**Hand-over note after the customer visit: folding camera quadcopter**

The customer makes components for toy brands, with its own toolroom and assembly lines, and wants a first finished product: a small folding quadcopter with a camera, for beginners who film on holiday. It will pay for tooling, but not for adjustment by hand on the line. Plan for 100,000 a year. How each thing is made, and by whom, is ours to propose.

What they need:

- Folded, with propellers on and battery in, it goes into a 160 × 100 × 90 mm pouch.
- 158 g ready to fly. It carries only its camera; allow 2 g there.
- 0.18 h (about 11 minutes) of mostly hovering flight per charge, on a 3.7 V supply, at a mean of no more than 34 W.
- The pilot turns the view in flight from straight ahead to straight down.
- It holds its place indoors, without satellite signals, and notices obstacles ahead, behind and on both sides.
- It flies from their 2.4 GHz handset and sends its picture to a phone by WiFi.
- The pilot can see at dusk which end is the nose.
- The user swaps the battery without tools and cannot put it in upside down. It charges within two hours from a 5 V USB charger, by the micro-B lead they already pack.
- A broken propeller is replaced at home with one small key.
- Children will push an open arm the wrong way: 5 N at its end must do no harm. Allow also for a landing on one corner at three times the craft's weight.

Cost aim: 17 dollars at the factory gate, packed without handset. They would rather lose a feature than miss this.

**Design reasoning**

**What 158 g and eleven minutes ask of the rotors**

158 g needs 1.55 N to hover, 0.39 N per rotor, with at least half as much again for control. The ideal power of a hovering rotor is inversely proportional to its diameter. Rigid 75 mm propellers would be simple to stow, but take 125/75 = 1.7 times the power of 125 mm ones. I take 125 mm and let the blades fold.

A mean of 34 W at 3.7 V is 9.2 A, so the battery contacts are rated at 20 A.

**Four arms in a 100 mm pouch**

The motors stand about 254 mm apart on the diagonal, so the arms must fold along the body. If front and rear arms lay side by side at one level, each side would need a second 19 mm motor pod: about 127 mm in all. Instead they fold at two levels. The front motor seats are 50.4 mm above the floor, the rear ones 24.4 mm. The front arms swing back 117°, the rear ones forward 119°, rear pair first. The rear propellers then lie partly under the nose, and their highest edge, at about 37.8 mm, passes under the deck at 38.2 mm.

The rear arm runs 4.5 mm to one side of its hinge. Without this, its folded pod would reach to 18 mm from the centre plane, where the camera bracket stands out to 22 mm. With it, the pod stops at 22.5 mm.

**Hinges without extra pieces**

Steel pins and click springs would add pieces at four places, against the cost aim. Each arm's eye turns on a hollow 4.4 mm plastic post instead. One half of the post belongs to the lower shells, the other to the upper frame, and a 1.7 × 12 mm screw ties them. A springy tongue of the frame clicks into a notch at each end of the fold. The notches lie 5° and 3° past the stops, so the tongue keeps pressing the arm home. I estimate about 38 N mm of hold in front and 68 N mm at the rear, to be tested.

The rotors help. Diagonal pairs turn the same way, with the directions chosen so that each motor's reaction, about 8 N mm at full speed, presses its arm open.

**Motor and blades**

Each rotor is a bought 1503 outrunner, 3,200 rpm per volt, driving directly. At 8,300 rpm it generates 2.6 V. The remaining 1.1 V across 0.4 ohm of winding, wire and switches gives about 2.7 A, and at 3.0 mN m per ampere 8 mN m. I expect 0.74 N of lift from that, to be tested. Two 1.5 × 4 × 2 mm ball bearings carry the shaft.

A blade weighs about 0.57 g with its centre 30 mm out, so at 870 rad/s it pulls with 13 N. That pull straightens it in flight and needs no lock. The blades are nylon, in two hands, on steel shoulder screws with a 1.5 mm hexagon socket: the user's one key.

**Arms and legs**

An arm is a hollow ABS beam, 9.2 mm wide and 11.9 mm deep, with 1.0 mm walls. It is open below for its wires, so zigzag ribs stiffen it against twist. A cover closes it and carries the landing leg, 38 mm long in front and 12 mm at the rear.

The sideways push decides the root. 5 N at 84 mm is 420 N mm, and the stop lies only about 7 mm from the hinge, so it takes some 60 N. A solid pad backs the arm's wall there. I estimate 31 to 34 MPa at 5.3 N and yield at about 7.5 N, to be tested. A corner landing puts about 5.3 N on one leg and bends the front arm's root to roughly 17 MPa just outside the eye.

**Turning the view**

A fixed camera cannot look down, and a stabilised three-axis mount would break the cost aim. One tilt axis with a 2 g servo remains. On the tilt axis itself, beside the pod, the 15 mm servo would reach 27 mm from the centre plane, into the folded rear pods. It therefore sits behind the pod and drives it through a wire link between two 4.5 mm cranks. These swing evenly about the vertical, so the lever never falls below 3.2 mm. The 2 g allowance at 10 mm needs 0.2 N mm and the spring that takes up the play about 3 N mm; the servo is rated at 10 N mm.

**Sensing over the propellers**

Obstacle sensors in the flanks would look through turning blades. A turret lifts four infrared emitters to 71.8 mm, 8 mm above the front propellers, with one receiver in its roof. A downward flow camera and a pressure sensor hold place and height.

**Battery, boards and wires**

The pack, with a body of 31 × 16 × 72 mm, slides in from the tail and is held by a finger latch on its underside. Its upper edges are bevelled like the mouth of the bay, so upside down it stops there. It contains a 2,000 mAh cell and a 2 A charger with a micro-B socket. If the cell's own protection failed, a short could set the pack on fire, so a 15 A fuse on the pack's board comes first in the positive lead. Full throttle takes 11 A; peaks of up to 16 A must be checked against the fuse's time curve.

The main board lies over the battery with the motor drives, motion sensor and 2.4 GHz radio. The WiFi board sits in the belly. Five wires run through each arm and leave by an arc-shaped slot round the post, which stays open through the whole fold. Silicone sleeves in forks hold them before the solder joints.

**Shapes that a mould can give**

At 100,000 a year every plastic piece is injection moulded: ABS for shells and arms, PC for lenses and motor rings, nylon for blades. Walls are 1.0 to 1.2 mm, with draft mostly of 0.6 to 1° and 3° where the mould halves shut on each other. The hull needs a long slide for the battery bay and a short one for its lens holes, each arm a short one for its lamp window. The blade screws are cold headed. Motors, servo, cameras, cell, fuse, connectors and the other screws are bought. I propose that the customer makes the moulds, moulds the plastic pieces and assembles; blade screws, link, spring and boards come from outside shops.

**Order of assembly and service**

1. Each arm gets ring, motor, lens, lamp and cover.
2. Camera, servo and bracket go onto the hull from below as one unit, then belly cover and main board.
3. The arms stand on their lower posts while all their wires are soldered from above.
4. The top, complete with turret, button and tail lights, is held 50 mm up, plugged in, closed and screwed from below.
5. Blades and battery come last, and come off first in service.

**Check against the brief**

- 100,000 a year: not shown. The processes suit it, but mould cavities and line time, with 20 arm wires to solder per craft, must be worked out.
- No adjustment by hand: no step above has any; a pilot run must confirm it for detents and servo.
- Pouch: met, 143 × 89 × 79 mm in 160 × 100 × 90 mm.
- 158 g: missed. I estimate 179 g; shells, pack and motors alone make 110 g. The walls are near the least that ABS fills, and a cell a fifth smaller would save only 6 g. Lift is still 4 × 0.74 / 1.76 = 1.7 times the weight. My question to the customer, to be answered before release: will 179 g do, or which features may go to save 21 g?
- 2 g at the camera: met for the tilt drive.
- 0.18 h: to be tested. Hover should take 6 A, or 1.1 Ah, of about 1.4 Ah usable, a little less with the 3.4 V landing limit, and less again if that must rise.
- 3.7 V: met, by one cell. Mean of 34 W: to be tested; hover should take 22 W, but full throttle about 40 W.
- View ahead to down: met, 90°.
- Holding place, obstacles, handset, WiFi, nose and tail lamps at dusk: to be tested.
- Battery by hand, one way up: met, by finger latch and bevels over 2 mm wide. Charging within two hours: to be tested; 2 A needs one hour plus the slow end of the charge.
- Propeller with one key: met, 1.5 mm hexagon.
- 5 N push and corner landing: to be tested.
- 17 dollars: not costed. Tools, parts and labour must be priced before release, and a feature dropped if they exceed it. Moulded hinges and detents, one tilt axis and a single infrared receiver serve it.

Some weak spots stay open. Hinge play of 0.15 mm over a 7.6 mm eye lets a motor move about 1.7 mm up or down, so a folding rear propeller, with 0.4 mm of room, can brush the deck; it needs over 1.3 mm more, from lower rear seats or a closer hinge. The 7 mm of lead between cell and fuse has only the cell's own protection; the fuse must move to the cell's tab. The controller's landing limit is 3.4 V in hover. Full throttle then takes 0.15 V more, and the fuse some 0.03 V, at 11 A and about 3 milliohms. That leaves 3.22 V, and the video supply needs 3.15 V; a limit of 3.3 V would leave it 0.03 V short. A 16 A peak, however, leaves only about 3.05 V, so the limit must rise above 3.5 V or the controller cap the current. That supply also feeds the downward camera that holds place. The model still has all the features that make up the 179 g.

design.py (build123d, millimetres) builds the pieces and their assembly, and ends with product, the parts list, where each made piece names the folder of its shop programs. Its other words: bodies: what moves as one, the first standing still; joins: how the copies of a body hold; joints: a tree, each at 0 in the pose drawn; stops: copies that meet at the end of a range; loops: pins that close a linkage; followers: pushed along until they touch; springs: their two ends; cables: drawn only; order: each copy with the way it comes from, and how far; show: about six seconds of the product at work; limbs: a latch, tab or flap that bends as part of its piece; yearly: how many are made in a year; spec: the ratings, loads, sizes and flows of such a product; drives: what moves each axis; tools: tool points with their payload; balances: it walks, flies, swims or balances. Part 1 of 3:

FILE: design.py
"""D9 folding camera quadcopter: x to its right, y to the nose, z up, the origin on the floor midway between the rotors."""
import math
from functools import cache

from build123d import *


# Mouldings and screws
WALL, HULL_WALL, FRAME_WALL = 1.0, 1.1, 1.05
THIN, STOUT = 1.0, 1.2  # battery case; turret and pod
DRAFT = 1.0
DEEP_DRAFT = 0.6  # on deep walls, posts and bores
SHUT_OFF = 3  # lean of the edges at which cavity and core shut on each other
WALL_ROUND, RIB_ROUND = 0.5, 0.3  # inside corners between walls, and at the roots of ribs and bosses
SHELL_SCREW, SMALL_SCREW = 1.7, 1.4  # tapping screws
PILOT = {SHELL_SCREW: 1.35, SMALL_SCREW: 1.1}
CLEAR = {SHELL_SCREW: 1.9, SMALL_SCREW: 1.6}
BOSS = {SHELL_SCREW: 3.6, SMALL_SCREW: 3.1}
HEAD_ROOM = {SHELL_SCREW: 3.6, SMALL_SCREW: 3.1}
LEAD_IN = 0.3
SIDES = (1, -1)

# Axes
FRONT_MOTOR, REAR_MOTOR = (99, 79), (100, -79)
FRONT_SEAT, REAR_SEAT = 50.4, 24.4  # heights of the motor seats
ARM_ANGLE = 30
HINGE_X = 26.1
DOG_LEG = 4.5  # the rear arm runs behind its hinge
FRONT_FOLD, REAR_FOLD = 117, 119
TILT_Y, TILT_Z, TILT = 65, 24.5, 90
COS, SIN = math.cos(math.radians(ARM_ANGLE)), math.sin(math.radians(ARM_ANGLE))
FRONT_LENGTH = (FRONT_MOTOR[0] - HINGE_X) / COS
REAR_LENGTH = (REAR_MOTOR[0] - HINGE_X + DOG_LEG * SIN) / COS
FRONT_HINGE = (HINGE_X, FRONT_MOTOR[1] - FRONT_LENGTH * SIN)
REAR_HINGE = (HINGE_X, REAR_MOTOR[1] + REAR_LENGTH * SIN + DOG_LEG * COS)

# Arms: x from the hinge to the motor, heights from the motor seat
ARM_HALF, ARM_TOP, ARM_BOTTOM = 4.6, -0.4, -12.3
ROOT_TOP, ROOT_BOTTOM = -2, -9.6
ARM_BEVEL = (2.6, 2)
FRONT_STEP, REAR_STEP = (17.2, 14.5), (18, 20)  # where the slanted step crosses the rear and the front face
STEP_RAMP, UNDER_STEP, UNDER_RAMP = 1, 18.5, 3.5
HEEL = 4.5
HUB_R, EYE_R, REAR_COLLAR = 3.7, 5.2, -7
POST_D, POST_JOINT, HINGE_PLAY, END_PLAY = 4.4, -4.8, 0.15, 0.2  # the post's lower and upper half meet inside the eye
DETENT_APEX, DETENT_FLANK, DETENT_R = 4.1, 55, 0.35  # the tongue's V nose: its distance from the hinge, slope and crest
DETENT_BIAS = (5, 3)  # the open and the folded notch lie so far past their stops, so that the nose takes up the hinge's play and presses the arm home
DETENT_LEAD = 0.4  # chamfer on the open position's notch, which bends the tongue aside as the shell is closed
TONGUE, TONGUE_SLOPE, TONGUE_BITE = (1.1, 9), 4, 2.5  # thickness at the tip and width; it thickens toward its root
WIRE_SLOT_AT, WIRE_SLOT, WIRE_SLOT_SPAN, REAR_SLOT_TURN = 3.85, 1.15, 50, -47  # an arc round the post, which no rib or wall covers in the fold
THRUST_R = 3.1  # reach of the ribs over the eyes
MOTOR_POD_R = 9.6
MOTOR_BOLT_R, MOTOR_BOLTS, MOTOR_SCREW = 4.8, 3, (1.6, 3, 4.2, 0.8)  # thread, length, and a wafer head that spreads the load on the ABS
LEAD_HOLE_AT, LEAD_HOLE = -6, (1.6, 4)
POD_SCREW_R, POD_SCREW_ANGLE, BEAM_SCREW_X = 6, 65, 29
ARM_BOSS_Z, COVER_START = ARM_BOTTOM + 2.3, 6.4
STOP_PAD_END = COVER_START - 0.2  # a pad backs the wall with which an open arm meets its stop, clear of the wires and the cover
FRONT_STOP_PAD = [(0, 2.3), (STOP_PAD_END, 2.3), (STOP_PAD_END, 4), (0, 4)]
REAR_STOP_PAD = [(0.6, -4.8), (STOP_PAD_END, -6.5), (STOP_PAD_END, -8.5), (4.7, -8.5)]
LEG_SEATS, LEG_SEAT_R = (0, 135, 225), 7.1  # ribs in the motor pod on which the leg bears
TRUSS_START, TRUSS_BAYS, TRUSS_RIB, TRUSS_Z = 32.5, 4, 1.2, -7.1
LAMP_BACK, LAMP_Z, LAMP = 37, -9.3, (20, 2.6)
LAMP_FLANGE, LAMP_STRIP = 0.5, (18, 3.2, 1.1)
LEG_OUT, LEG_TOP, FRONT_LEG_TAPER, REAR_LEG_TAPER = 4.2, (7.2, 7, 2.7), 2.1, 4

# Motor, ring and blades: heights from the motor seat
RING_D, RING_H, RING_LIP = 19.6, 2.1, 1
BASE_D, BASE_SPIGOT_D, BASE_H = 16.6, 14.6, 1.9
TUBE_D, TUBE_TOP, SHAFT_D = 5.6, 6.6, 1.5
BEARING_D, BEARING_H, BEARING_Z = 4, 2, (1, 4.6)  # 681X, 1.5 x 4 x 2
STATOR_D, STATOR_H, STATOR_Z, SLOTS, POLES, AIR_GAP = 15, 3, 3, 9, 12, 0.15
BELL_D, BELL_BOTTOM, BELL_TOP, BELL_ROOF, BELL_WINDOWS = 18, 2.3, 9.6, 2.5, (55, 125, 235, 305)
BLADE_PIVOT_R, BLADE_ROOT_R, BLADE_ROOT_H, BLADE_PLAY = 4.8, 3, 1.9, 0.1
SHOULDER_D, SHOULDER_H, BLADE_THREAD, BLADE_THREAD_L, BLADE_HEAD = 2.8, 2.1, 1.6, 2.4, (5, 1)
BLADE_ROWS = [  # along the blade, trailing edge, leading edge, pitch angle, thickness, height of the middle
    (1.8, -2, 2, 0, 1.6, 0.95), (4, -3.4, 3.3, 3, 1.6, 1), (7, -4.5, 4.4, 7, 1.4, 1.25), (11, -5.3, 5.4, 12, 1.25, 1.65), (16, -5.6, 6.4, 19.5, 1.15, 1.4),
    (22, -5.6, 7.1, 22, 1.05, 1.2), (28, -5.4, 7.3, 20.5, 1, 1.1), (35, -5.1, 7.1, 18, 0.95, 1.1), (42, -4.5, 6.3, 16, 0.9, 1.1), (48, -3.8, 5.1, 14.5, 0.8, 1.1),
    (52.5, -3.1, 3.8, 13.5, 0.75, 1.1), (55.5, -2.7, 2.7, 13, 0.7, 1.1), (57.5, -2.1, 1.2, 12.5, 0.7, 1.1)]
BLADE_SWING, BLADE_STOWED = 126, 88  # either way until the blades meet; laid side by side
BLADE_KEY, BLADE_KEY_DEPTH = 1.5, 1.1  # hexagon socket
THREAD_PITCH, THREAD_RELIEF = 0.35, 0.4  # M1.6, with a counterbore in the bell
BLADE_EDGE, BLADE_CAMBER = 0.5, 0.045  # blunt edges

# Top cover and upper frame
NOSE_Y, TAIL_Y, SPLIT_Z = 83.3, -51.6, 50.4
ROOF_ROWS = [  # y, height of the crown, x of the crease
    (-56, 56.6, 17.8), (-38, 58.7, 17.8), (-20, 60.6, 17.8), (-2, 62.1, 17.8), (16, 63, 17.8), (34, 63.3, 17.5), (50, 63, 17.1), (64, 62.1, 16.5), (77, 60, 15.8), (88, 56.4, 15.2)]
CROWN, CREASE, WING_DROP, ROOF_HALF = 0.5, (1.8, 0.5), 1.2, 36
COVER_GAP = 0.08
COVER_PLAN = [(13.8, -47.2, 2), (14.9, 21.2, 24), (27.6, 37, 0.6), (25.2, 63.3, 6), (17.4, NOSE_Y), (17.4, NOSE_Y + 0.8)]
COVER_SEAM, SEAM_W, SEAM_DEPTH = [(30, 60.3), (15, 70.4), (0, 75.2, 45)], 0.5, 0.1  # the bowed line across the nose
GRILLE_HALF, GRILLE_Z, GRILLE_BACK, GRILLE_FRONT, GRILLE_BOW = 19.2, 44.2, 83.5, 84.8, 0.5
GRILLE_RIBS, GRILLE_PITCH, GRILLE_RIB = 16, 2.2, (1.1, 0.5)
FRAME_ROWS = [  # y, half width and height of the wall's top, the shoulder's knee, the shoulder's top
    (-56, 19.6, 50.8, 15.4, 51.2, 13.9, 57), (-44, 19.8, 50.8, 15.5, 51.2, 14, 57.6), (-30, 20.1, 50.8, 15.7, 51.2, 14.2, 59), (-16, 20.4, 50.9, 15.9, 51.4, 14.4, 60.4),
    (-4, 20.7, 51.4, 16.5, 52.6, 14.6, 61.4), (6, 21.7, 52.3, 18, 55, 14.8, 62), (14.8, 24.1, 53.2, 20.6, 57.2, 15.1, 62.3), (22.8, 27.8, 54, 24.5, 58, 17.2, 62.3),
    (30.8, 31.2, 54.6, 29.2, 58.6, 22.4, 61.8), (38, 32.3, 54.8, 31.5, 59.2, 26.4, 61.5), (48, 32.4, 54.8, 31.7, 59.2, 26.2, 61.3), (64, 31, 54.3, 30.4, 58.6, 24.6, 60.5),
    (76, 29.7, 53.6, 29.2, 57.8, 22.5, 59.2), (88, 28.3, 52.5, 27.8, 56, 20, 57)]
FRAME_FOOT = 12
CHEEK_FACET, UPPER_LEAN, LOWER_LEAN = ((29.3, 79.6), (20, 82.9)), 26, 10  # the nose's corners, which carry the lenses
BROW_X, BROW_LEAN = 21.6, 4  # between the lens and the cover
TAIL_CORNER = ((19.7, -48.4), (17.9, TAIL_Y))
TAIL_LEDGE = [(-60, 49.9), (-48.3, 51.3, 1.5), (-45.6, 66), (-60, 66)]
SCOOP = ((23.8, 67, 60.4), (20.8, 85, 53))
BLISTER, BLISTER_R = ((29.6, 40, 56.3), (15.2, 4, 54.6)), 4.5
LUG_Z = REAR_SEAT + ROOT_TOP + END_PLAY
LUG_PLAN, LUG_ROOF = [(16, -13.4), (31.7, -22.7, 1.5), (31.7, -38.6, 1.5), (16, -48)], ((20.5, 30.3), (31.6, 26.3))
LUG_EDGE = 0.7
SKIRT = [(120, SPLIT_Z), (4.6, SPLIT_Z), (3.6, 38.4), (-0.5, 37.8, 4), (-16.2, LUG_Z), (-45.7, LUG_Z), (-46.2, 17.5), (-85, 17.5), (-85, -20), (120, -20)]
LIGHT_IN, LIGHT_OUT, LIGHT_FRONT, LIGHT_BACK, LIGHT_GAP, LIGHT_TOP = 15.8, 17.8, -6.9, -50, 1.2, 52.5
LIGHT_FLOOR, LIGHT_UNDER = 49.7, 48.7
LIGHT_LEDS = [(16.8, -11), (16.8, -21.5), (16.8, -32), (16.8, -42.5), (11, -49), (4.5, -49)]
LIGHT_SPRUE = (16.8, -27)  # the vestige under a tail light stands in a window like an LED's
DECK_WINDOWS = [(11, -35.5, 4.5), (12, 22, 36.2), (17, 42, 67), (6, 69.5, 79)]  # half width, from, to
COVER_SCREWS = [(6.5, -41, 52.3), (11, 73, 54.6)]  # x, y, foot of the boss
NOSE_SCREW, POST_RIB_Z = (25.3, 64), 54.2
NOSE_LAMP_X, NOSE_LAMP_Y, PIPE_Y = 25.3, 73.6, 75  # the face that carries a lamp, and where its two light pipes begin
UPPER_LENS, UPPER_PIPE = [(22.9, 51.4, 0.8), (29.1, 51.4, 0.8), (28.6, 57.4, 2.2), (25, 58.2, 1.5)], (NOSE_LAMP_X, 54.2)
LOWER_LENS, LOWER_PIPE = [(22.4, 41, 1.2), (27, 41, 1.2), (27.7, 45.4, 1.4), (22.4, 45.4, 1.4)], (NOSE_LAMP_X, 43.4)
LENS_H, PIPE_D = 1.2, 2.4
BUTTON_Y, BUTTON_D, BUTTON_TOP, BUTTON_COLLAR_Z, BUTTON_TRAVEL = 13.5, 9.7, 63.1, 60.6, 0.25
BUTTON_FLOAT = 0.4  # under the collar, so that no tolerance holds the switch down
BUTTON_CUP_D, BUTTON_CUP_Z = 12.6, 58.7  # the frame's cup, which keeps the button under the cover

# Turret
TURRET_Z, TURRET_EYE_Y = 71.8, 34.9
TURRET_ROWS = [(19, 9.8, 3, 2.2), (27.6, 11.7, 5.4, 3.6), (50.3, 10.7, 5, 3.6)]  # y, half width, half height, corner
TURRET_RECESS, STUD_D, STUD_X, DOME_D = 0.7, 5.1, 12.7, 5.2
NECK_HALF, NECK_Y, NECK_Z, NECK_PAD_Z = 6.2, (23, 35.5), 63.4, 61.8
TURRET_SCREW, TURRET_CABLE, BAFFLE_D = (3.2, 28.4), (0, 32.6), 7.5
SPRUE_Y, SPRUE_RELIEF_D = 25.8, 3  # the vestige of the cover's sprue stands in a hole of the neck
TURRET_BOARD, TURRET_BOARD_Z, TURRET_BOARD_T = (7.6, 24.6, 45.6), 68.4, 0.8
LED_D, LED_L, LED_FLANGE, LED_LEAD_BACK, LED_PITCH = 3, 4.2, (3.8, 1), 2.9, 2.54

# Hull, belly and what they hold
DECK_Z, DECK_TOP = 38.2, 39.2
PAD_Z = FRONT_SEAT + ROOT_BOTTOM - END_PLAY
HULL_Y, HULL_HALF, HULL_BOTTOM = (-50.4, 33), (17.1, 16.5), REAR_SEAT + ROOT_BOTTOM - END_PLAY
WAIST_HALF, WAIST_Y = 20.2, (3, 29.5)
NOSE_PLAN, CHIN = [(32.5, 37), (32.4, 52, 30), (29.3, 79.6), (20, 82.9), (12, NOSE_Y)], ((81.6, 42.6), (76.5, DECK_Z))
SIDE_PANEL_Y = 58
GATE_LAND = (NOSE_PLAN[0][0], 49, 4.2, 0.7)  # x, y, length and depth of the flat on which the hull's gate is cut off
BAY_END, BAY_HALF, BAY_Z, BAY_FLOOR, BULKHEAD = 20.3, 15.75, (20.75, 38.25), 19.55, 1.3  # at the mouth
GATE_POCKET = (4.4, 2.2, 0.4)  # in the bay's end, for the vestiges of the pack's two gates: width, height, depth
ROOF_WINDOWS, FLOOR_WINDOWS = [(9.4, -47.5, -35.5), (12.5, -30.5, -9), (12.5, -3, 10.5)], [(12.5, -31.5, -11), (12.5, -8, 13)]  # half width, from, to
KEEL_Y, FINGER_HALF = -41, 7.6  # the belly ends short of the tail, and leaves a finger room under the pack's latch
STOP_RIB_Y, STOP_RIB_Z = (-39.6, -38), 18  # the rear arms' stops
BELLY_Z, BELLY_SLOPE, WING, FOOT, FOOT_Z = 9.5, 25, 1.3, (16.4, -27.7), 0.6
BELLY_SCREWS = [(10.4, 16.5), (10.4, -35)]
BELLY_TABS = [(-17, 15.3), (26, 15)]  # y, reach
VENT_PITCH, VENT_W, VENT_ROWS = 3, 1.4, [(-36, -24, 5), (-18, -6, 5), (21.5, 28.5, 7)]  # from, to, count
MAIN_BOARD, MAIN_Z, BOARD_T = (15, -26, 36), 45, 1  # half width, from, to
MAIN_SCREWS = [(12.4, 15.5), (12.4, -6)]
DECK_HOLES = [(11, 27, 7.2), (-11, 27, 7.2), (0, 38.4, 7.2)]  # for leads with their plugs, 6.7 across corners
GRIPS, SLEEVE, GRIP_SQUEEZE = [(13.5, 39.8, 49), (10.5, -33, 49)], (2.2, 3.4, 4), 0.3  # strain relief of the front and the rear arms' wires
VIDEO_BOARD, VIDEO_Z, VIDEO_SCREWS = (13, -32, 12), 14.6, [(10, 8.5), (-10, -22)]
FLOW_Y, CAMERA, CAMERA_BARREL, CAMERA_EYE = 4, (8, 2.4), (6, 1.7), 3.8
SWITCH_W, SWITCH_BODY, SWITCH_H, SWITCH_PLUNGER = 6, 3.5, 5, 3.5
SOCKETS = {"Turret": (7, 0, 19.9, 0), "Video": (4, 11.5, 5, 90), "Servo": (3, 0, 32.4, 0), "Tail light": (4, 0, -18.5, 0), "Nose lamp": (4, -11.5, 5, 90)}  # pins, x, y, turn
WIRE_PAD_X, WIRE_PADS, AERIAL_PAD = 13.5, (2.4, 5.9, 9.4, 12.2, 14.1), (0, -24.6)  # the arms' pads from the board's ends
BOARD_CORNER, RECEIVER_PITCH = 1.5, 1.5
SOCKET_DEPTH, SOCKET_H = 2.9, 4.3  # JST SH, 1.0 mm pitch
VIDEO_SOCKETS, VIDEO_LEAD = {"Front": (4, -8.4, 8.4), "Flow": (6, 0.6, 8.4)}, (0, -2)  # pins, x, y
CONTACT_Z, CONTACT_PITCH, CONTACT_BLOCK, CONTACT_BLADE = 31.5, 5, (11, 4), (0.6, 3, 7.5)  # 2 above the bay's middle, so that they miss the port of an upturned pack
CONTACT_Y, CONTACT_FOOT = BAY_END + BULKHEAD + 0.3 + CONTACT_BLOCK[1] / 2, CONTACT_Z - 3

# Battery pack
PACK_Y, PACK_HALF, PACK_Z = (-51.8, 20.1), (15.55, 14.95), (21.5, 37.5)
CELL, CELL_Y, CELL_TAPE = (27, 56, 11.5), -22.3, 0.5
PACK_BEVEL_X, KEY_PLAY = 12.6, 0.25  # the pack's upper edges are bevelled like the bay's mouth: it goes in one way up only
PACK_BOARD, PACK_BOARD_Y, PACK_BOARD_Z = (26.6, 12.4), 12.4, 29.7
CELL_PADS, THERMISTOR_PAD, CHARGE_LAMP = [(2.5, -3.2), (-2.5, -3.2)], (5.5, -3.7), (-6, -3)  # x, and height from the board's middle
PARTITION_Y, PARTITION_Z = 6.8, 28  # between the cell and the board's pins; the cell's leads pass under it
PACK_SOCKET, USB, USB_X = (10.4, 5.2), (2.8, 7.6), -9.6  # micro USB B
FUSE, FUSE_X = (1.6, 3.2, 0.7), 7.5  # 1206, on the board's back, clear of the sockets' pins and the cell's leads
LATCH_HALF, LATCH_ROOT, LATCH_SLIT, LATCH_LIFT = 11.2, -35, 1, 6.6
BARB_Y, BARB_Z, HOOK_Y, HOOK_Z = -47, 19.8, (-52.9, -51.6), 17
TOP_PAD_X, FLOOR_PAD_X, PACK_PAD_Y = 10.8, 13.6, -43

# Camera bracket, pod and servo
BOX_Y, BOX_Z, CHEEK_X, CHEEK_R = (38.8, 49.8), (11.3, 37.9), (11.8, 22), 8.3
CHEEK_BEVEL_X, CHEEK_BEVELS = 17.6, (-55, 0, 55)
BRACKET_NECK = (13, 33.3, 13)  # half width, back and bottom; the servo's horn swings into it
BRACKET_CORNER = ((22, 51), (19.3, 41))
BRACKET_SCREWS = [(16.4, 45.5), (9, 36.4)]
BRACKET_PEGS, PEG_D, BRACKET_TIE = [(35.3, 17), (35.3, 28)], 1.3, (36.3, 22.5)  # y, z of the pegs and the screw between the halves
BRACKET_DOWEL, DOWEL_D = (9, 44.5), 1.6
LINK_SLOT_Z, CAMERA_LEAD_Z, LEAD_D = (25.6, 30.4), 34, 2.6
TRUNNION_D, TRUNNION_PLAY = 3, 0.2
POD_HALF, POD_Y, POD_Z, POD_R = 11.2, (-7, 9.5), (-14, 12), 2.5
POD_LENS_Z, POD_EYES = -3.7, (5.2, 7)
POD_SCREWS, POD_BOSS_Y = [(6.4, -7.5), (-6.4, 5.5)], -1.5
SERVO_Y, SERVO_X, SERVO_W, SERVO_Z, SERVO_SPLINE = 44.3, (-6, 9), 8.2, (-11.8, 4), 2.8  # 2 g servo
CRANK, CRANK_ANGLE, HORN_X = 4.5, 135, (10.2, 11.4)
LINK_X, LINK_D, LINK_LEG, LINK_BEND = 12.8, 0.8, 2.8, 1.2
KEEPER_X, KEEPER_Y = LINK_X + LINK_D / 2 + 0.2, 59.5  # the face of the two upright ribs beside the link, and the place of the front one
SPRING_WIRE, SPRING_R, SPRING_PITCH, SPRING_SWEEP, SPRING_FREE = 0.3, 2.5, 0.4, 2100, 110  # 1.5 to 2.7 N mm take up the play of link and trunnions
SPRING_X, SPRING_TAIL, SPRING_ARM, SPRING_HOOK, SPRING_BEND = -14.8, 9, 5, 4, 0.6


def lean(depth, draft=DRAFT):
    return abs(depth) * math.tan(math.radians(draft))


def polar(r, angle):
    return r * math.cos(math.radians(angle)), r * math.sin(math.radians(angle))


def paired(half):
    """The corners of a right half, and those of the left half after them."""
    return [*half, *((-p[0], *p[1:]) for p in reversed(half))]


def rect(x0, x1, y0, y1, r=0):
    return [(x0, y0, r), (x1, y0, r), (x1, y1, r), (x0, y1, r)]


def centred(x, y, w, h, r=0):
    return rect(x - w / 2, x + w / 2, y - h / 2, y + h / 2, r)


def inset(corners, by):
    """The corners of an outline, moved inward."""
    points = [Vector(*c[:2]) for c in corners]
    turn = math.copysign(1, sum(a.cross(b).Z for a, b in zip(points, points[1:] + points[:1])))
    moved = []
    for corner, before, here, after in zip(corners, points[-1:] + points, points, points[1:] + points[:1]):
        u, v = (here - before).normalized(), (after - here).normalized()
        at = here + Vector(0, 0, turn).cross(u + v) * (by / (1 + u.dot(v)))
        r = corner[2] if len(corner) > 2 else 0
        moved.append((at.X, at.Y, r and max(r - by * math.copysign(1, turn * u.cross(v).Z), 0.4)))
    return moved


def outline(corners):
    """A face through corners (x, y) or (x, y, radius)."""
    points, runs, edges = [Vector(*c[:2]) for c in corners], [], []
    for corner, before, here, after in zip(corners, points[-1:] + points, points, points[1:] + points[:1]):
        r = corner[2] if len(corner) > 2 else 0
        u, v = (before - here).normalized(), (after - here).normalized()
        half = math.radians(u.get_angle(v)) / 2
        runs.append([here + u * (r / math.tan(half)), here + (u + v).normalized() * (r / math.sin(half) - r), here + v * (r / math.tan(half))] if r else [here])
    for run, following in zip(runs, runs[1:] + runs[:1]):
        if len(run) > 1:
            edges.append(Edge.make_three_point_arc(*run))
        if (run[-1] - following[0]).length > 1e-6:
            edges.append(Edge.make_line(run[-1], following[0]))
    return Face(Wire(edges))


def drafted(corners, start, end, draft=DRAFT, plane=Plane.XY):
    """An outline extruded from start to end along the plane's normal, narrowing on its way."""
    way = Vector(0, 0, math.copysign(1, end - start))
    solid = Solid.extrude(outline(corners), (0, 0, end - start))
    if draft:
        solid = solid.draft([f for f in solid.faces() if abs(f.normal_at().Z) < 0.5], Plane((0, 0, 0), z_dir=way), draft)
    return plane.offset(start).location * solid


def tapered(x, y, d, start, end, draft=DEEP_DRAFT, plane=Plane.XY):
    """A post or hole of diameter d at start, narrowing toward end."""
    foot = Plane(plane.from_local_coords((x, y, start)), x_dir=plane.x_dir, z_dir=plane.z_dir * math.copysign(1, end - start))
    h = abs(end - start)
    return Solid.make_cone(d / 2, d / 2 - lean(h, draft), h, foot) if draft else Solid.make_cylinder(d / 2, h, foot)


def beyond(point, normal, by=0):
    """All that lies beyond a plane, which is first moved back."""
    normal = Vector(normal).normalized()
    return Plane(Vector(point) - normal * by, z_dir=normal).location * Solid.make_box(600, 600, 300, Plane((-300, -300, 0)))


def facet(ends, z, tilt, side=1):
    """Point and normal of a face through two points of the plan at height z; tilt turns the normal upward."""
    (x0, y0), (x1, y1) = ends
    out = Vector(y1 - y0, x0 - x1).normalized()
    out *= math.copysign(1, out.X)
    return (side * x0, y0, z), (side * out.X, out.Y, math.tan(math.radians(tilt)))


def both(*solids):
    """These solids and their mirror images on the left."""
    return [*solids, *(s.mirror(Plane.YZ) for s in solids)]


def cut(*solids):
    add(list(solids), mode=Mode.SUBTRACT)


def inside_corners(shape, least=20):
    """The edges at which two faces meet in an inside corner, and turn by more than least degrees."""
    met = {}
    for face in shape.faces():
        for edge in face.edges():
            met.setdefault(edge, []).append((face.normal_at(edge @ 0.5), edge % 0.5))
    return ShapeList(edge for edge, ((a, way), *others) in met.items() for b, _ in others if a.get_angle(b) > least and a.cross(b).dot(way) < 0)


def round_corners(part, radius, where):
    fillet(inside_corners(part.part).filter_by(where), radius)


def round_last(part, radius=RIB_ROUND, where=lambda edge: True):
    """Rounds the inside corners that the last feature made."""
    last = part.edges(Select.LAST)
    round_corners(part, radius, lambda edge: edge in last and where(edge))


def lead_in(x, y, d, start, end, plane=Plane.XY):
    """The chamfer at the mouth of a hole of diameter d."""
    return tapered(x, y, d + 2 * LEAD_IN, start, start + math.copysign(LEAD_IN + 0.1, end - start), 45, plane)


def pilot_hole(x, y, size, start, end, plane=Plane.XY):
    return tapered(x, y, PILOT[size], start, end, 0.5, plane) + lead_in(x, y, PILOT[size] - 0.2, start, end, plane)


def pin(x, y, d, start, end, plane=Plane.XY):
    """A post of diameter d at its chamfered tip."""
    solid = tapered(x, y, d + 2 * lean(end - start, DEEP_DRAFT), start, end, DEEP_DRAFT, plane)
    tip = min(solid.edges().filter_by(GeomType.CIRCLE), key=lambda e: e.radius)
    return solid.chamfer(LEAD_IN, None, [tip])


def lower_post(x, y, start, end):
    """The hollow half of a hinge post, on which an arm stands while the shell is open."""
    return pin(x, y, POST_D, start, end) - tapered(x, y, CLEAR[SHELL_SCREW] + 2 * lean(end - start, DEEP_DRAFT), end, start)


def through_hole(x, y, d, start, end, plane=Plane.XY):
    return tapered(x, y, d, start, end, 0, plane)


FRONT = Plane((0, 0, 0), x_dir=(-1, 0, 0), z_dir=(0, 1, 0))  # seen from ahead: the plane's x is the craft's left, its y is up


def ahead(corners):
    """Corners (x, z) on the plane FRONT."""
    return [(-c[0], *c[1:]) for c in corners]


# Arms

def arm_sizes(front):
    """Length, y of the beam's middle, the step, and the side of the bevel."""
    return (FRONT_LENGTH, 0, FRONT_STEP, -1) if front else (REAR_LENGTH, -DOG_LEG, REAR_STEP, 1)


def arm_plan(front):
    length, mid, _, _ = arm_sizes(front)
    if front:
        return [(0, 0.3 - HUB_R), (3, -ARM_HALF), (length, -ARM_HALF), (length, ARM_HALF), (3, ARM_HALF), (0, HUB_R - 0.3)]
    return [(*polar(HUB_R - 0.2, 232),), (HEEL, mid - ARM_HALF), (length, mid - ARM_HALF), (length, mid + ARM_HALF), (0, mid + ARM_HALF)]


def arm_screws(front):
    length, mid, _, _ = arm_sizes(front)
    x, y = polar(POD_SCREW_R, POD_SCREW_ANGLE)
    return [(BEAM_SCREW_X, mid), (length + x, mid + y), (length + x, mid - y)]


def under_root(by=0):
    """What lies under the stepped underside of an arm, raised by so much."""
    profile = [(-40, ROOT_BOTTOM), (UNDER_STEP, ROOT_BOTTOM), (UNDER_STEP + UNDER_RAMP, ARM_BOTTOM), (140, ARM_BOTTOM), (140, -80), (-40, -80)]
    return drafted(inset(profile, -by), -50, 50, 0, Plane.XZ)


def arm_form(front, t):
    """The arm's beam and motor pod, t under their skin."""
    length, mid, step, edge = arm_sizes(front)
    with BuildPart() as form:
        add(drafted(inset(arm_plan(front), t - lean(1)), ARM_BOTTOM - 1, ARM_TOP - t))
        cut(beyond((0, mid + edge * (ARM_HALF - ARM_BEVEL[0]), ARM_TOP), (0, edge * ARM_BEVEL[1], ARM_BEVEL[0]), t) & beyond((step[0] - 4, 0, 0), (1, 0, 0)))
        ramp = Vector(-2 * ARM_HALF, step[1] - step[0]).normalized() * (ARM_TOP - ROOT_TOP) + Vector(0, 0, STEP_RAMP)
        cut(beyond((step[0], mid - ARM_HALF, ROOT_TOP), ramp, t) & beyond((0, 0, ROOT_TOP), (0, 0, 1), t))
        add(tapered(length, mid, 2 * (MOTOR_POD_R - t + lean(1)), ARM_BOTTOM - 1, -min(1.2 * t, t + 0.2), DRAFT))
    return form.part


def lamp_place(front):
    """The middle of the lamp's window, on the inner side of the front wall; z points out."""
    length, mid, _, _ = arm_sizes(front)
    return Pos(length - LAMP_BACK, mid + ARM_HALF - WALL - lean(LAMP_Z - ARM_BOTTOM), LAMP_Z) * Rot(DRAFT - 90, 0, 0)


def lamp_window(front, start, end):
    return Pos(lamp_place(front).position) * drafted(centred(0, 0, LAMP[0] + 0.1, LAMP[1] + 0.1, LAMP[1] / 2), start, end, 0, FRONT)


def arm_room(front):
    """The hollow of an arm, with round corners. Zigzag ribs keep the open beam from twisting, and a web parts it from the pod; the wires run under them."""
    length, mid, _, _ = arm_sizes(front)
    end, reach = length - MOTOR_POD_R + 1.1, ARM_HALF - WALL
    bay = (end - TRUSS_START) / TRUSS_BAYS
    slant = math.degrees(math.atan2(2 * reach, bay))
    rib = lambda span: drafted(inset(centred(0, 0, span, TRUSS_RIB), -WALL_ROUND), -0.6, TRUSS_Z - WALL_ROUND, DEEP_DRAFT)
    with BuildPart() as room:
        add(arm_form(front, WALL + WALL_ROUND))
        cut(*[Pos(TRUSS_START + (k + 0.5) * bay, mid) * Rot(0, 0, slant * (-1) ** k) * rib(math.hypot(bay, 2 * reach)) for k in range(TRUSS_BAYS)])
        cut(Pos(end, mid) * Rot(0, 0, 90) * rib(2 * ARM_HALF + 1))
        cut(drafted(inset(FRONT_STOP_PAD if front else REAR_STOP_PAD, -WALL_ROUND), ROOT_TOP, ARM_BOTTOM - 2, DEEP_DRAFT))
        offset(amount=WALL_ROUND)
    return room.part


def detent_vee(apex):
    """A V that points at the hinge from +x."""
    run = 2
    return [(apex, 0, DETENT_R), *((apex + run, s * lean(run, 90 - DETENT_FLANK)) for s in (-1, 1))]


def wire_slot(front):
    """The arc in the root's top through which the wires leave an arm."""
    turn = 0 if front else REAR_SLOT_TURN
    with BuildSketch(Plane.XY.offset(ROOT_TOP), mode=Mode.PRIVATE) as plan:
        SlotArc(Edge.make_circle(WIRE_SLOT_AT, start_angle=turn - WIRE_SLOT_SPAN / 2, end_angle=turn + WIRE_SLOT_SPAN / 2), WIRE_SLOT)
    return Solid.extrude(plan.sketch.face(), (0, 0, -WALL - WALL_ROUND - 0.1))


@cache
def arm(front):
    length, mid, _, _ = arm_sizes(front)
    open_notch, fold = (180 - ARM_ANGLE, FRONT_FOLD) if front else (180 + ARM_ANGLE, -REAR_FOLD)
    eye_top = ROOT_TOP if front else REAR_COLLAR
    with BuildPart() as part:
        add(arm_form(front, 0))
        # hinge eye, with a notch for the open and the folded position
        add([tapered(0, 0, 2 * HUB_R, ROOT_BOTTOM, ROOT_TOP, DRAFT), tapered(0, 0, 2 * (EYE_R + lean(eye_top - ROOT_BOTTOM)), ROOT_BOTTOM, eye_top, DRAFT)])
        cut(arm_room(front))
        add(tapered(0, 0, 2 * (WIRE_SLOT_AT - WIRE_SLOT / 2 + 0.08), ROOT_TOP - WALL / 2, ROOT_BOTTOM, 0.5))
        open_bias, fold_bias = (math.copysign(bias, fold) for bias in DETENT_BIAS)
        cut(*[drafted(detent_vee(DETENT_APEX - 0.1), eye_top + 0.1, ROOT_BOTTOM - 0.1, 0.5).rotate(Axis.Z, open_notch + turn) for turn in (-open_bias, fold + fold_bias)])
        cut(drafted(inset(detent_vee(DETENT_APEX - 0.1), -DETENT_LEAD), eye_top, eye_top - DETENT_LEAD - 0.1, 45).rotate(Axis.Z, open_notch - open_bias))
        for mouth in (ROOT_TOP, ROOT_BOTTOM):
            bore = POST_D + HINGE_PLAY + 2 * lean(mouth - POST_JOINT, DEEP_DRAFT)
            cut(tapered(0, 0, bore, mouth, POST_JOINT), lead_in(0, 0, bore, mouth, POST_JOINT))
        cut(wire_slot(front))
        # bosses for the cover
        add([tapered(x, y, BOSS[SMALL_SCREW] + 0.1, top, ARM_BOSS_Z) for (x, y), top in zip(arm_screws(front), (ARM_TOP - 0.8, -0.6, -0.6))])
        add([Pos(length, mid) * drafted(centred(POD_SCREW_R + 2, 0, 1.8, WALL), -0.6, ARM_BOSS_Z + 2, DEEP_DRAFT).rotate(Axis.Z, s * POD_SCREW_ANGLE) for s in SIDES])
        cut(*[pilot_hole(x, y, SMALL_SCREW, ARM_BOSS_Z, ARM_BOSS_Z + 6) for x, y in arm_screws(front)])
        seat = drafted(rect(LEG_SEAT_R, MOTOR_POD_R - WALL / 2, -0.6, 0.6), -0.6, ARM_BOTTOM + WALL, 0.5)
        add([Pos(length, mid) * seat.rotate(Axis.Z, angle) for angle in LEG_SEATS])
        # motor seat
        with Locations((length, mid, 0)):
            with PolarLocations(MOTOR_BOLT_R, MOTOR_BOLTS):
                Hole(0.9, 1.5)
            Hole(2, 1.5)
        cut(drafted(centred(length + LEAD_HOLE_AT, mid, *LEAD_HOLE, 0.7), 1, -1.5, 0))
        cut(lamp_window(front, -0.2, 2), under_root())
    return part.part


def leg_form(front, t):
    """The landing leg under a motor, t under its skin."""
    length, mid, _, _ = arm_sizes(front)
    seat, taper = (FRONT_SEAT, FRONT_LEG_TAPER) if front else (REAR_SEAT, REAR_LEG_TAPER)
    return drafted(inset(centred(length + LEG_OUT, mid, *LEG_TOP), t - lean(1.1 * t, taper)), ARM_BOTTOM + 1.1 * t, 1.3 * t - seat, taper)


@cache
def arm_cover(front):
    length, mid, _, _ = arm_sizes(front)
    half = ARM_HALF - WALL - 0.15
    with BuildPart() as part:
        add([drafted(rect(COVER_START, length, mid - half, mid + half, 0.6), ARM_BOTTOM, ROOT_BOTTOM + WALL, DEEP_DRAFT), tapered(length, mid, 2 * (MOTOR_POD_R - WALL - 0.12), ARM_BOTTOM, ARM_BOTTOM + WALL, DRAFT)])
        cut(under_root())
        add(under_root(WALL), mode=Mode.INTERSECT)
        # hollow landing leg
        add(leg_form(front, 0))
        cut(leg_form(front, WALL))
        # sunk screws, and the rib behind the lamp
        add([tapered(x, y, 4.9, ARM_BOTTOM + WALL, ARM_BOSS_Z, DRAFT) for x, y in arm_screws(front)])
        x, y = polar(LEG_SEAT_R - 0.6, LEG_SEATS[1])
        add([drafted(rect(length + x, length + 1, mid + s * y - 0.6, mid + s * y + 0.6), ARM_BOTTOM + WALL, ARM_BOSS_Z - 0.2) for s in SIDES])  # ribs from the screws toward the seats
        cut(*[tapered(x, y, HEAD_ROOM[SMALL_SCREW], ARM_BOTTOM, ARM_BOSS_Z - WALL, DRAFT) for x, y in arm_screws(front)])
        cut(*[through_hole(x, y, CLEAR[SMALL_SCREW], ARM_BOTTOM, ARM_BOSS_Z) for x, y in arm_screws(front)])
        back = mid + ARM_HALF - 2 * WALL - LAMP_STRIP[2] - 0.12
        add(drafted(rect(length - LAMP_BACK - 7, length - LAMP_BACK + 7, back - WALL, back), ARM_BOTTOM + WALL, LAMP_Z + 1.2, DEEP_DRAFT))
    return part.part


def mirrored(piece, about):
    with BuildPart() as part:
        add(piece)
        mirror(about=about, mode=Mode.REPLACE)
    return part.part


def make_front_arm_right():
    return arm(True)


def make_front_arm_left():
    return mirrored(arm(True), Plane.XZ)


def make_rear_arm_right():
    return arm(False)


def make_rear_arm_left():
    return mirrored(arm(False), Plane.XZ)


def make_front_leg_right():
    return arm_cover(True)


def make_front_leg_left():
    return mirrored(arm_cover(True), Plane.XZ)


def make_rear_leg_right():
    return arm_cover(False)


def make_rear_leg_left():
    return mirrored(arm_cover(False), Plane.XZ)


def make_arm_lens():
    with BuildPart() as part:
        with BuildSketch():
            SlotOverall(*LAMP)
        extrude(amount=WALL + 0.3)
        fillet(part.edges().group_by(Axis.Z)[-1], 0.4)
        with BuildSketch():
            SlotOverall(LAMP[0] + 2 * LAMP_FLANGE, LAMP[1] + 2 * LAMP_FLANGE)
        extrude(amount=-WALL)
    return part.part


def make_arm_lamp():
    length, width, height = LAMP_STRIP
    with BuildPart() as part:
        with Locations((0, 0, -WALL - height + 0.2)):
            Box(length, width, 0.4)
        with Locations((0, 0, -WALL - (height - 0.4) / 2)):
            with GridLocations(6, 0, 3, 1):
                Box(2, 1.25, height - 0.4)
    return part.part


# Rotors

def make_motor_ring():
    with BuildPart() as part:
        add(tapered(0, 0, RING_D, 0, RING_H, DRAFT))
        fillet(part.edges().group_by(Axis.Z)[-1], 0.4)
        cut(tapered(0, 0, BASE_D + 0.3, RING_H, RING_LIP, DRAFT), tapered(0, 0, BASE_SPIGOT_D + 0.2, RING_LIP, 0, DRAFT))
    return part.part


def make_motor_base():
    with BuildPart() as part:
        add([through_hole(0, 0, BASE_SPIGOT_D, 0, RING_LIP), through_hole(0, 0, BASE_D, RING_LIP, BASE_H), through_hole(0, 0, TUBE_D, 0, TUBE_TOP)])
        cut(through_hole(0, 0, BEARING_D - 0.8, 0, TUBE_TOP), through_hole(0, 0, BEARING_D, 0, BEARING_Z[0] + BEARING_H), through_hole(0, 0, BEARING_D, BEARING_Z[1], TUBE_TOP))
        with PolarLocations(MOTOR_BOLT_R, MOTOR_BOLTS):
            Hole(0.8, BASE_H)
        with BuildSketch():
            with PolarLocations(-LEAD_HOLE_AT - 0.5, MOTOR_BOLTS, 180):
                RectangleRounded(2.4, 4.4, 1)
        extrude(amount=BASE_H, mode=Mode.SUBTRACT)
    return part.part


def make_motor_stator():
    with BuildPart() as part:
        with BuildSketch(Plane.XY.offset(STATOR_Z)):
            Circle(STATOR_D / 2)
            Circle(STATOR_D / 2 - 0.6, mode=Mode.SUBTRACT)
            with PolarLocations(STATOR_D / 2, SLOTS, 180 / SLOTS):
                Rectangle(3, 1.2, mode=Mode.SUBTRACT)
            with PolarLocations(5, SLOTS):
                Rectangle(4.4, 1.2)
            Circle(TUBE_D / 2 + 1)
            Circle(TUBE_D / 2, mode=Mode.SUBTRACT)
        extrude(amount=STATOR_H)
    return part.part


def make_motor_winding():
    with BuildPart() as part:
        with BuildSketch(Plane.YZ.offset(TUBE_D / 2 + 1.1)):
            with Locations((0, STATOR_Z + STATOR_H / 2)):
                RectangleRounded(2.6, STATOR_H + 1.8, 1)
                Rectangle(1.2, STATOR_H, mode=Mode.SUBTRACT)
        coil = extrude(amount=2.8, mode=Mode.PRIVATE)
        with PolarLocations(0, SLOTS):
            add(coil)
        with Locations((0, 0, STATOR_Z - 0.6)):
            Torus(TUBE_D / 2 + 1.3, 0.25)  # the wires from coil to coil
    return part.part


def make_motor_bearing():
    with BuildPart() as part:
        add(through_hole(0, 0, BEARING_D, 0, BEARING_H))
        for z in (0, BEARING_H):
            with BuildSketch(Plane.XY.offset(z)):
                Circle(BEARING_D / 2 - 0.35)
                Circle(SHAFT_D / 2 + 0.3, mode=Mode.SUBTRACT)
            extrude(amount=0.15, both=True, mode=Mode.SUBTRACT)
        Hole(SHAFT_D / 2 + 0.01)
    return part.part


def make_motor_bell():
    under = BELL_TOP - BELL_ROOF
    with BuildPart() as part:
        add(through_hole(0, 0, BELL_D, BELL_BOTTOM, BELL_TOP))
        chamfer(part.edges().group_by(Axis.Z)[-1], 0.5)
        cut(through_hole(0, 0, BELL_D - 1.1, BELL_BOTTOM, under))
        with BuildSketch(Plane.XY.offset(under)):
            with Locations(*[Rot(0, 0, angle) for angle in BELL_WINDOWS]):
                add(outline([(1.3, 0, 0.8), (6, -3.1, 0.9), (7, 0, 5), (6, 3.1, 0.9)]))
        extrude(amount=BELL_ROOF, mode=Mode.SUBTRACT)
        add(through_hole(0, 0, SHAFT_D + 0.7, TUBE_TOP + 0.05, under))
        with Locations(*[(s * BLADE_PIVOT_R, 0, BELL_TOP) for s in SIDES]):
            CounterBoreHole(BLADE_THREAD / 2, BLADE_THREAD / 2 + 0.05, THREAD_RELIEF, BELL_ROOF)
        Hole(SHAFT_D / 2)
    return part.part


def make_motor_magnets():
    inner = STATOR_D / 2 + AIR_GAP
    with BuildPart() as part:
        with BuildSketch(Plane.XY.offset(STATOR_Z - 0.3)):
            Circle((BELL_D - 1.1) / 2)
            Circle(inner, mode=Mode.SUBTRACT)
            with PolarLocations(inner, POLES):
                Rectangle(1.1, 0.6, mode=Mode.SUBTRACT)
        extrude(amount=STATOR_H + 0.6)
    return part.part


def make_motor_shaft():
    with BuildPart() as part:
        add([through_hole(0, 0, SHAFT_D, 0.1, BELL_TOP - 0.2), through_hole(0, 0, SHAFT_D + 1.2, BEARING_Z[0] - 0.45, BEARING_Z[0] - 0.05)])  # with its clip
        chamfer(part.edges().group_by(Axis.Z)[-1], 0.15)
    return part.part


def blade_line(row, lift):
    """Five points across the blade from the trailing to the leading edge: lift 1 on its back, -1 on its face, 0 between."""
    x, back, lead, pitch, thick, z = row
    camber = BLADE_CAMBER * (lead - back) * min(pitch / 14, 1)
    points = []
    for u, full in ((0, 0), (0.25, 0.6), (0.5, 0.95), (0.75, 0.95), (1, 0)):
        rise = z + lean(1, pitch) * (u - 0.5) * (lead - back) + camber * (4 * u * (1 - u) - 0.6)
        points.append(Vector(x, back + u * (lead - back), rise + lift * (BLADE_EDGE + full * (thick - BLADE_EDGE)) / 2))
    return points


@cache
def make_blade_ccw():
    sections = []
    for row in BLADE_ROWS:
        top, under = blade_line(row, 1), blade_line(row, -1)
        curves = [Edge.make_spline(line, parameters=range(5)) for line in (top, under[::-1])]
        sections.append(Face(Wire([curves[0], Edge.make_line(top[-1], under[-1]), curves[1], Edge.make_line(under[0], top[0])])))
    with BuildPart() as part:
        loft(sections)
        add(through_hole(0, 0, 2 * BLADE_ROOT_R, 0, BLADE_ROOT_H))
        Hole((SHOULDER_D + BLADE_PLAY) / 2)
    return part.part


def make_blade_cw():
    return mirrored(make_blade_ccw(), Plane.XZ)


def blade_screw_profile(thread_d):
    """Radius and height of the shoulder screw, from its tip to the middle of its head; z = 0 where the shoulder seats."""
    r, head, top = thread_d / 2, BLADE_HEAD[0] / 2, SHOULDER_H + BLADE_HEAD[1]
    return [(0, -BLADE_THREAD_L), (0.5, -BLADE_THREAD_L), (r, 0.2 - BLADE_THREAD_L), (r, 0), (SHOULDER_D / 2, 0), (SHOULDER_D / 2, SHOULDER_H), (head, SHOULDER_H), (head, top - 0.3), (head - 0.3, top), (0, top)]


def make_blade_screw():
    with BuildPart() as part:
        with BuildSketch(Plane.XZ):
            Polygon(*blade_screw_profile(BLADE_THREAD), align=None)
        revolve(axis=Axis.Z)
        with BuildSketch(Plane.XY.offset(SHOULDER_H + BLADE_HEAD[1])):
            RegularPolygon(BLADE_KEY / 2, 6, major_radius=False)
        extrude(amount=-BLADE_KEY_DEPTH, mode=Mode.SUBTRACT)
    return part.part


def make_screw(d, length, head=None, height=None, point=None):
    """A pan-head screw with a cross recess."""
    head, height, point = head or 1.9 * d, height or 0.83 * d, point or (0.15, 0.8 * d)
    with BuildPart() as part:
        with BuildSketch(Plane.XZ):
            add(outline([(0, -length), (point[0], -length), (d / 2, point[1] - length), (d / 2, 0), (head / 2, 0), (head / 2, height, height / 2), (0, height)]))
        revolve(axis=Axis.Z)
        with Locations((0, 0, height)):
            with PolarLocations(0, 2, 0, 180):
                Box(d, d / 4, height, mode=Mode.SUBTRACT)
    return part.part

# Upper shells

@cache
def roof(drop):
    """All that lies under the top cover's surface, lowered by drop."""
    sections = []
    for y, crown, x in ROOF_ROWS:
        z = crown - drop
        right = [(x, y, z - CROWN), (x + CREASE[0], y, z - CROWN - CREASE[1]), (ROOF_HALF, y, z - CROWN - CREASE[1] - WING_DROP), (ROOF_HALF, y, 0)]
        rim = paired(right)
        sections.append(Wire([Edge.make_three_point_arc(rim[-1], (0, y, z), rim[0]), *(Edge.make_line(a, b) for a, b in zip(rim, rim[1:]))]))
    return Solid.make_loft(sections)


def grille_front(x):
    return GRILLE_FRONT + GRILLE_BOW * (1 - (x / GRILLE_HALF) ** 2)


def plug_slot(x, y, pins, start, end, plane=Plane.XY):
    """A slot that a JST SH plug passes."""
    return drafted(centred(x, y, pins + 2.6, SOCKET_DEPTH + 0.3, 0.5), start, end, 0, plane)


def neck_plan():
    return rect(-NECK_HALF, NECK_HALF, *NECK_Y, 1.5)


def make_top_cover():
    with BuildPart() as grille:
        bow = [(GRILLE_HALF, GRILLE_BACK - 1), (GRILLE_HALF, GRILLE_FRONT, 0.9), (0, GRILLE_FRONT + 2 * GRILLE_BOW, 300), (-GRILLE_HALF, GRILLE_FRONT, 0.9), (-GRILLE_HALF, GRILLE_BACK - 1)]
        add(drafted(bow, GRILLE_Z, 60, DEEP_DRAFT))
        ribs = [(i - (GRILLE_RIBS - 1) / 2) * GRILLE_PITCH for i in range(GRILLE_RIBS)]
        add([drafted(centred(x, grille_front(x), GRILLE_RIB[0], 2 * GRILLE_RIB[1]), GRILLE_Z, 60, DEEP_DRAFT) for x in ribs])
        cut(beyond((0, GRILLE_FRONT + 0.8, 55.6), (0, 1, 0.8)))
        cut(beyond((0, GRILLE_BACK, GRILLE_Z), (0, -1, -lean(1, DEEP_DRAFT))))
    with BuildPart() as part:
        add(drafted(paired(COVER_PLAN), 50, 70, 0))
        cut(roof(WALL))
        add(grille.part)
        add([tapered(s * x, y, BOSS[SHELL_SCREW] + 0.1, z + 6.2, z) for x, y, z in COVER_SCREWS for s in SIDES])
        add(tapered(0, BUTTON_Y, BUTTON_D + 2.3, 64, BUTTON_COLLAR_Z, DRAFT))
        add(roof(0), mode=Mode.INTERSECT)
        seam = [*COVER_SEAM, *((-x, y) for x, y in COVER_SEAM[-2::-1])]
        cut(drafted([*seam, *((x, y - SEAM_W, *r) for x, y, *r in reversed(seam))], 50, 70, 0) - roof(SEAM_DEPTH))
        add(drafted(neck_plan(), NECK_PAD_Z, NECK_Z, 0))  # flat seat of the turret
        cut(*[pilot_hole(s * x, y, SHELL_SCREW, z, z + 4.6) for x, y, z in COVER_SCREWS for s in SIDES])
        cut(through_hole(0, BUTTON_Y, BUTTON_D + 0.3, 58, 66), plug_slot(*TURRET_CABLE, SOCKETS["Turret"][0], 58, 66))
        cut(*both(through_hole(*TURRET_SCREW, CLEAR[SHELL_SCREW], 58, 66)))
    return part.part


def frame_section(row, t):
    y, half, z, *shoulder = row
    right = [(half + lean(z - FRAME_FOOT, DEEP_DRAFT), FRAME_FOOT), (half, z), shoulder[:2], shoulder[2:], (shoulder[2] - 1.5, 70)]
    foot, a, b, c, top = [(x, y, h) for x, h, _ in inset(paired(right), t)[:5]]
    foot = (foot[0], y, FRAME_FOOT - t)
    runs = [(foot, a), (a, b, b, c), (c, top)]
    if t > WALL:  # inside, the wall runs round into the shoulder
        under, over = (tuple(Vector(a) + (Vector(p) - Vector(a)).normalized() * WALL_ROUND) for p in (foot, b))
        runs[:2] = (foot, under), (under, a, over), (over, b, b, c)
    left = lambda p: (-p[0], *p[1:])
    runs += [(top, left(top)), *([left(p) for p in reversed(run)] for run in reversed(runs)), (left(foot), foot)]
    return Wire([Edge.make_bezier(*run) if len(run) > 2 else Edge.make_line(*run) for run in runs])


@cache
def frame_form(t):
    """The upper frame with its rear lugs, t under its skin."""
    near = [(FRAME_ROWS[max(k - 1, 0)], FRAME_ROWS[min(k + 1, len(FRAME_ROWS) - 1)]) for k in range(len(FRAME_ROWS))]
    slant = [math.hypot(1, max(b[k] - a[k] for k in (1, 3, 5)) / (b[0] - a[0])) for a, b in near]
    grooves = [Face(Wire.make_polygon([(x + u, y, z + v) for u, v, _ in inset([(-0.55, 0), (0.55, 0), (3.55, 12), (-3.55, 12)], -t)])) for x, y, z in SCOOP]
    (x0, z0), (x1, z1) = LUG_ROOF
    lug = drafted(inset(LUG_PLAN, t - lean(LUG_Z - FRAME_FOOT - 1, 2)), FRAME_FOOT + 1, 34, 2) - beyond((x0, 0, z0), (z0 - z1, 0, x1 - x0), t)
    if not t:
        lug = lug.fillet(LUG_EDGE, [e for e in lug.faces().sort_by(Axis.Z)[-1].edges() if e.center().X > x0])
    with BuildPart() as form:
        add(Solid.make_loft([frame_section(row, t * k) for row, k in zip(FRAME_ROWS, slant)]))
        add(roof(WALL + COVER_GAP + t), mode=Mode.INTERSECT)
        cut(beyond((0, NOSE_Y, SPLIT_Z), (0, 1, lean(1)), t), beyond((0, TAIL_Y, SPLIT_Z), (0, -1, lean(1, DEEP_DRAFT)), t))
        cut(*both(beyond(*facet(CHEEK_FACET, SPLIT_Z, BROW_LEAN), t)))
        cut(*both(beyond(*facet(CHEEK_FACET, SPLIT_Z, UPPER_LEAN), t) & beyond((BROW_X, 0, SPLIT_Z), (1, 0, lean(1, BROW_LEAN)), t)))
        cut(*[beyond(*facet(TAIL_CORNER, SPLIT_Z, DEEP_DRAFT, s), t) for s in SIDES])
        cut(drafted(inset(TAIL_LEDGE, -t), -30, 30, 0, Plane.YZ))
        cut(*both(Solid.make_loft([g.outer_wire() for g in grooves], ruled=True)))
        add(both(lug))
    return form.part


def skirt_line():
    """What lies under the frame's lower edge, and the keyed mouth of the battery bay."""
    half = BAY_HALF - 0.2 + lean(BAY_Z[1] - 2.8 - 10, SHUT_OFF)
    return [drafted(SKIRT, -60, 60, 0, Plane.YZ), drafted(rect(-half, half, -90, TAIL_Y + 4), 10, BAY_Z[1], SHUT_OFF) - pack_bevels(-KEY_PLAY)]


def light_plan():
    return [(LIGHT_OUT, LIGHT_FRONT), (LIGHT_OUT, LIGHT_BACK, 3.2), (LIGHT_GAP, LIGHT_BACK), (LIGHT_GAP, LIGHT_BACK + 2), (LIGHT_IN, LIGHT_BACK + 2, 1.2), (LIGHT_IN, LIGHT_FRONT)]


def light_pipe(at, start, end, play=0):
    return through_hole(-at[0], at[1], PIPE_D + play, start, end, FRONT)


def arm_place(front, side):
    (x, y), angle = (FRONT_HINGE, ARM_ANGLE) if front else (REAR_HINGE, -ARM_ANGLE)
    return Pos(side * x, y, FRONT_SEAT if front else REAR_SEAT) * Rot(0, 0, angle if side > 0 else 180 - angle)


def tongue_tip(front):
    return (FRONT_SEAT + ROOT_TOP if front else REAR_SEAT + REAR_COLLAR) - TONGUE_BITE


def tongue(front, root):
    """The springy tongue, and its nose that clicks into the notches of an arm's eye, drawn as moulded; a ramp leads the nose in."""
    tip, face = tongue_tip(front), EYE_R + 0.3
    grow = lean(root - tip, 0.5)
    plate = drafted(inset(rect(DETENT_APEX + 0.5, face + TONGUE[0], -TONGUE[1] / 2, TONGUE[1] / 2), -grow), root, tip, 0.5) - beyond((face, 0, tip), (-1, 0, -lean(1, TONGUE_SLOPE)))
    nose = drafted(inset(detent_vee(DETENT_APEX), -grow), root, tip, 0.5) - beyond((EYE_R - 0.3, 0, tip), (-1, 0, -1))
    return [Pos(FRONT_HINGE if front else REAR_HINGE) * Rot(0, 0, 180) * solid for solid in (plate, nose)]


def cover_cup(x, y, z):
    return tapered(x, y, BOSS[SHELL_SCREW] + 0.5, 64, z)


def under_frame(*solids):
    """What of these solids lies under the frame's skin, on both sides."""
    return both(*(Compound(solids) & frame_form(WALL / 2)).solids())


def make_upper_frame():
    eye_top = FRONT_SEAT + ROOT_TOP + END_PLAY
    plates, noses = zip(tongue(True, 62), tongue(False, 31))
    x, y = FRONT_HINGE  # ribs tie the front post to the wall and to the nose post, above the wires
    cross_tie, long_tie = (drafted(rib, 62, POST_RIB_Z, DEEP_DRAFT) for rib in (rect(x, x + 7, y - 0.7, y + 0.7), rect(x - 0.7, x + 0.7, y - 12, NOSE_SCREW[1])))
    cups = [tapered(x, y, BOSS[SHELL_SCREW] + 2.6, 64, z - WALL) for x, y, z in COVER_SCREWS]
    with BuildPart() as ribs:
        for (x, y), root, end in ((REAR_HINGE, 31, LUG_Z), (FRONT_HINGE, 62, eye_top)):  # thrust ribs, ahead of the posts and inside the wires' arc
            add(drafted(inset(rect(x - 0.65, x + 0.65, y, y + THRUST_R, 0.6), -lean(root - end, DEEP_DRAFT)), root, end, DEEP_DRAFT))
        add([*noses, cross_tie, pin(*FRONT_HINGE, POST_D, 62, FRONT_SEAT + POST_JOINT), pin(*NOSE_SCREW, BOSS[SHELL_SCREW] + 0.3, 62, PAD_Z)])
        add(drafted([(22, LIGHT_FRONT + 1.2), (22, -54), (-1, -54), (-1, LIGHT_BACK + 3.4), (LIGHT_IN - 1.3, LIGHT_BACK + 3.4), (LIGHT_IN - 1.3, LIGHT_FRONT + 1.2)], 58, LIGHT_UNDER))
    with BuildPart() as blister:
        start, end = map(Vector, BLISTER)
        span = (end - start).length
        with BuildSketch(Plane.XY):
            with BuildLine():
                Spline((0, 0), (0.12 * span, 0.75 * BLISTER_R), (0.32 * span, BLISTER_R), (0.68 * span, 0.78 * BLISTER_R), (span, 0))
                Line((span, 0), (0, 0))
            make_face()
        revolve(axis=Axis.X)
    along = (end - start).normalized()
    with BuildPart() as part:
        add(frame_form(0))
        add(both(Plane(start, x_dir=along, z_dir=along.cross(Vector(0, 0, -1))).location * blister.part.solid()))
        cut(frame_form(FRAME_WALL))
        cut(*skirt_line())
        cut(*[drafted(rect(-half, half, y0, y1, 3), 54, 66, 0) for half, y0, y1 in DECK_WINDOWS])
        round_corners(part, RIB_ROUND, lambda edge: LUG_Z < edge.center().Z < LUG_ROOF[0][1] + 0.5 and abs(edge.center().X) > LUG_ROOF[0][0] - 1 and edge.length > 12)  # in and over the lugs
        add(under_frame(pin(*REAR_HINGE, POST_D, 31, REAR_SEAT + POST_JOINT), *cups))
        round_last(part)
        add(under_frame(long_tie))
        round_last(part, where=lambda edge: abs(edge.center().X) < HINGE_X and edge.center().Y > FRONT_HINGE[1] and edge.length > 20)
        add(under_frame(*plates))
        round_last(part, where=lambda edge: abs(edge.center().X) > HINGE_X - EYE_R - TONGUE[0])  # on the side that is stretched
        add(under_frame(*ribs.part.solids()))
        round_last(part, WALL_ROUND, lambda edge: abs(edge.center().Z - LIGHT_UNDER) < 0.01)
        round_corners(part, WALL_ROUND, lambda edge: abs(edge.center().X) < LIGHT_OUT and edge.center().Z > LIGHT_TOP and edge.length > 20)  # round the deck
        add(tapered(0, BUTTON_Y, BUTTON_CUP_D + 2 * FRAME_WALL, 64, BUTTON_CUP_Z - WALL) & frame_form(WALL / 2))
        round_last(part)
        cut(tapered(0, BUTTON_Y, BUTTON_CUP_D, 64, BUTTON_CUP_Z), through_hole(0, BUTTON_Y, BUTTON_D - 2, BUTTON_CUP_Z - 2, BUTTON_CUP_Z))
        cut(*both(*[cover_cup(*s) for s in COVER_SCREWS]))
        cut(*both(*[through_hole(x, y, CLEAR[SHELL_SCREW], z - 2, z + 1) for x, y, z in COVER_SCREWS]))
        cut(*both(*[pilot_hole(*at, SHELL_SCREW, z, z + depth) for at, z, depth in ((FRONT_HINGE, FRONT_SEAT + POST_JOINT, 8), (NOSE_SCREW, PAD_Z, 8), (REAR_HINGE, REAR_SEAT + POST_JOINT, 7))]))
        # groove of the tail light, with a window for each LED
        cut(*both(drafted(inset(light_plan(), -0.05), LIGHT_FLOOR, 58, -DRAFT)))
        cut(*both(*[drafted(centred(x, y, 1.9, 1.9), LIGHT_UNDER - 1, LIGHT_FLOOR + 0.5, 0) for x, y in (*LIGHT_LEDS, LIGHT_SPRUE)]))
        cut(*both(light_pipe(UPPER_PIPE, 75, 90, 0.1)))
    return part.part


def make_tail_light_right():
    with BuildPart() as part:
        add(drafted(light_plan(), LIGHT_FLOOR, LIGHT_TOP))
        fillet(part.edges().group_by(Axis.Z)[-1], 0.5)
    return part.part


def make_tail_light_left():
    return mirrored(make_tail_light_right(), Plane.YZ)
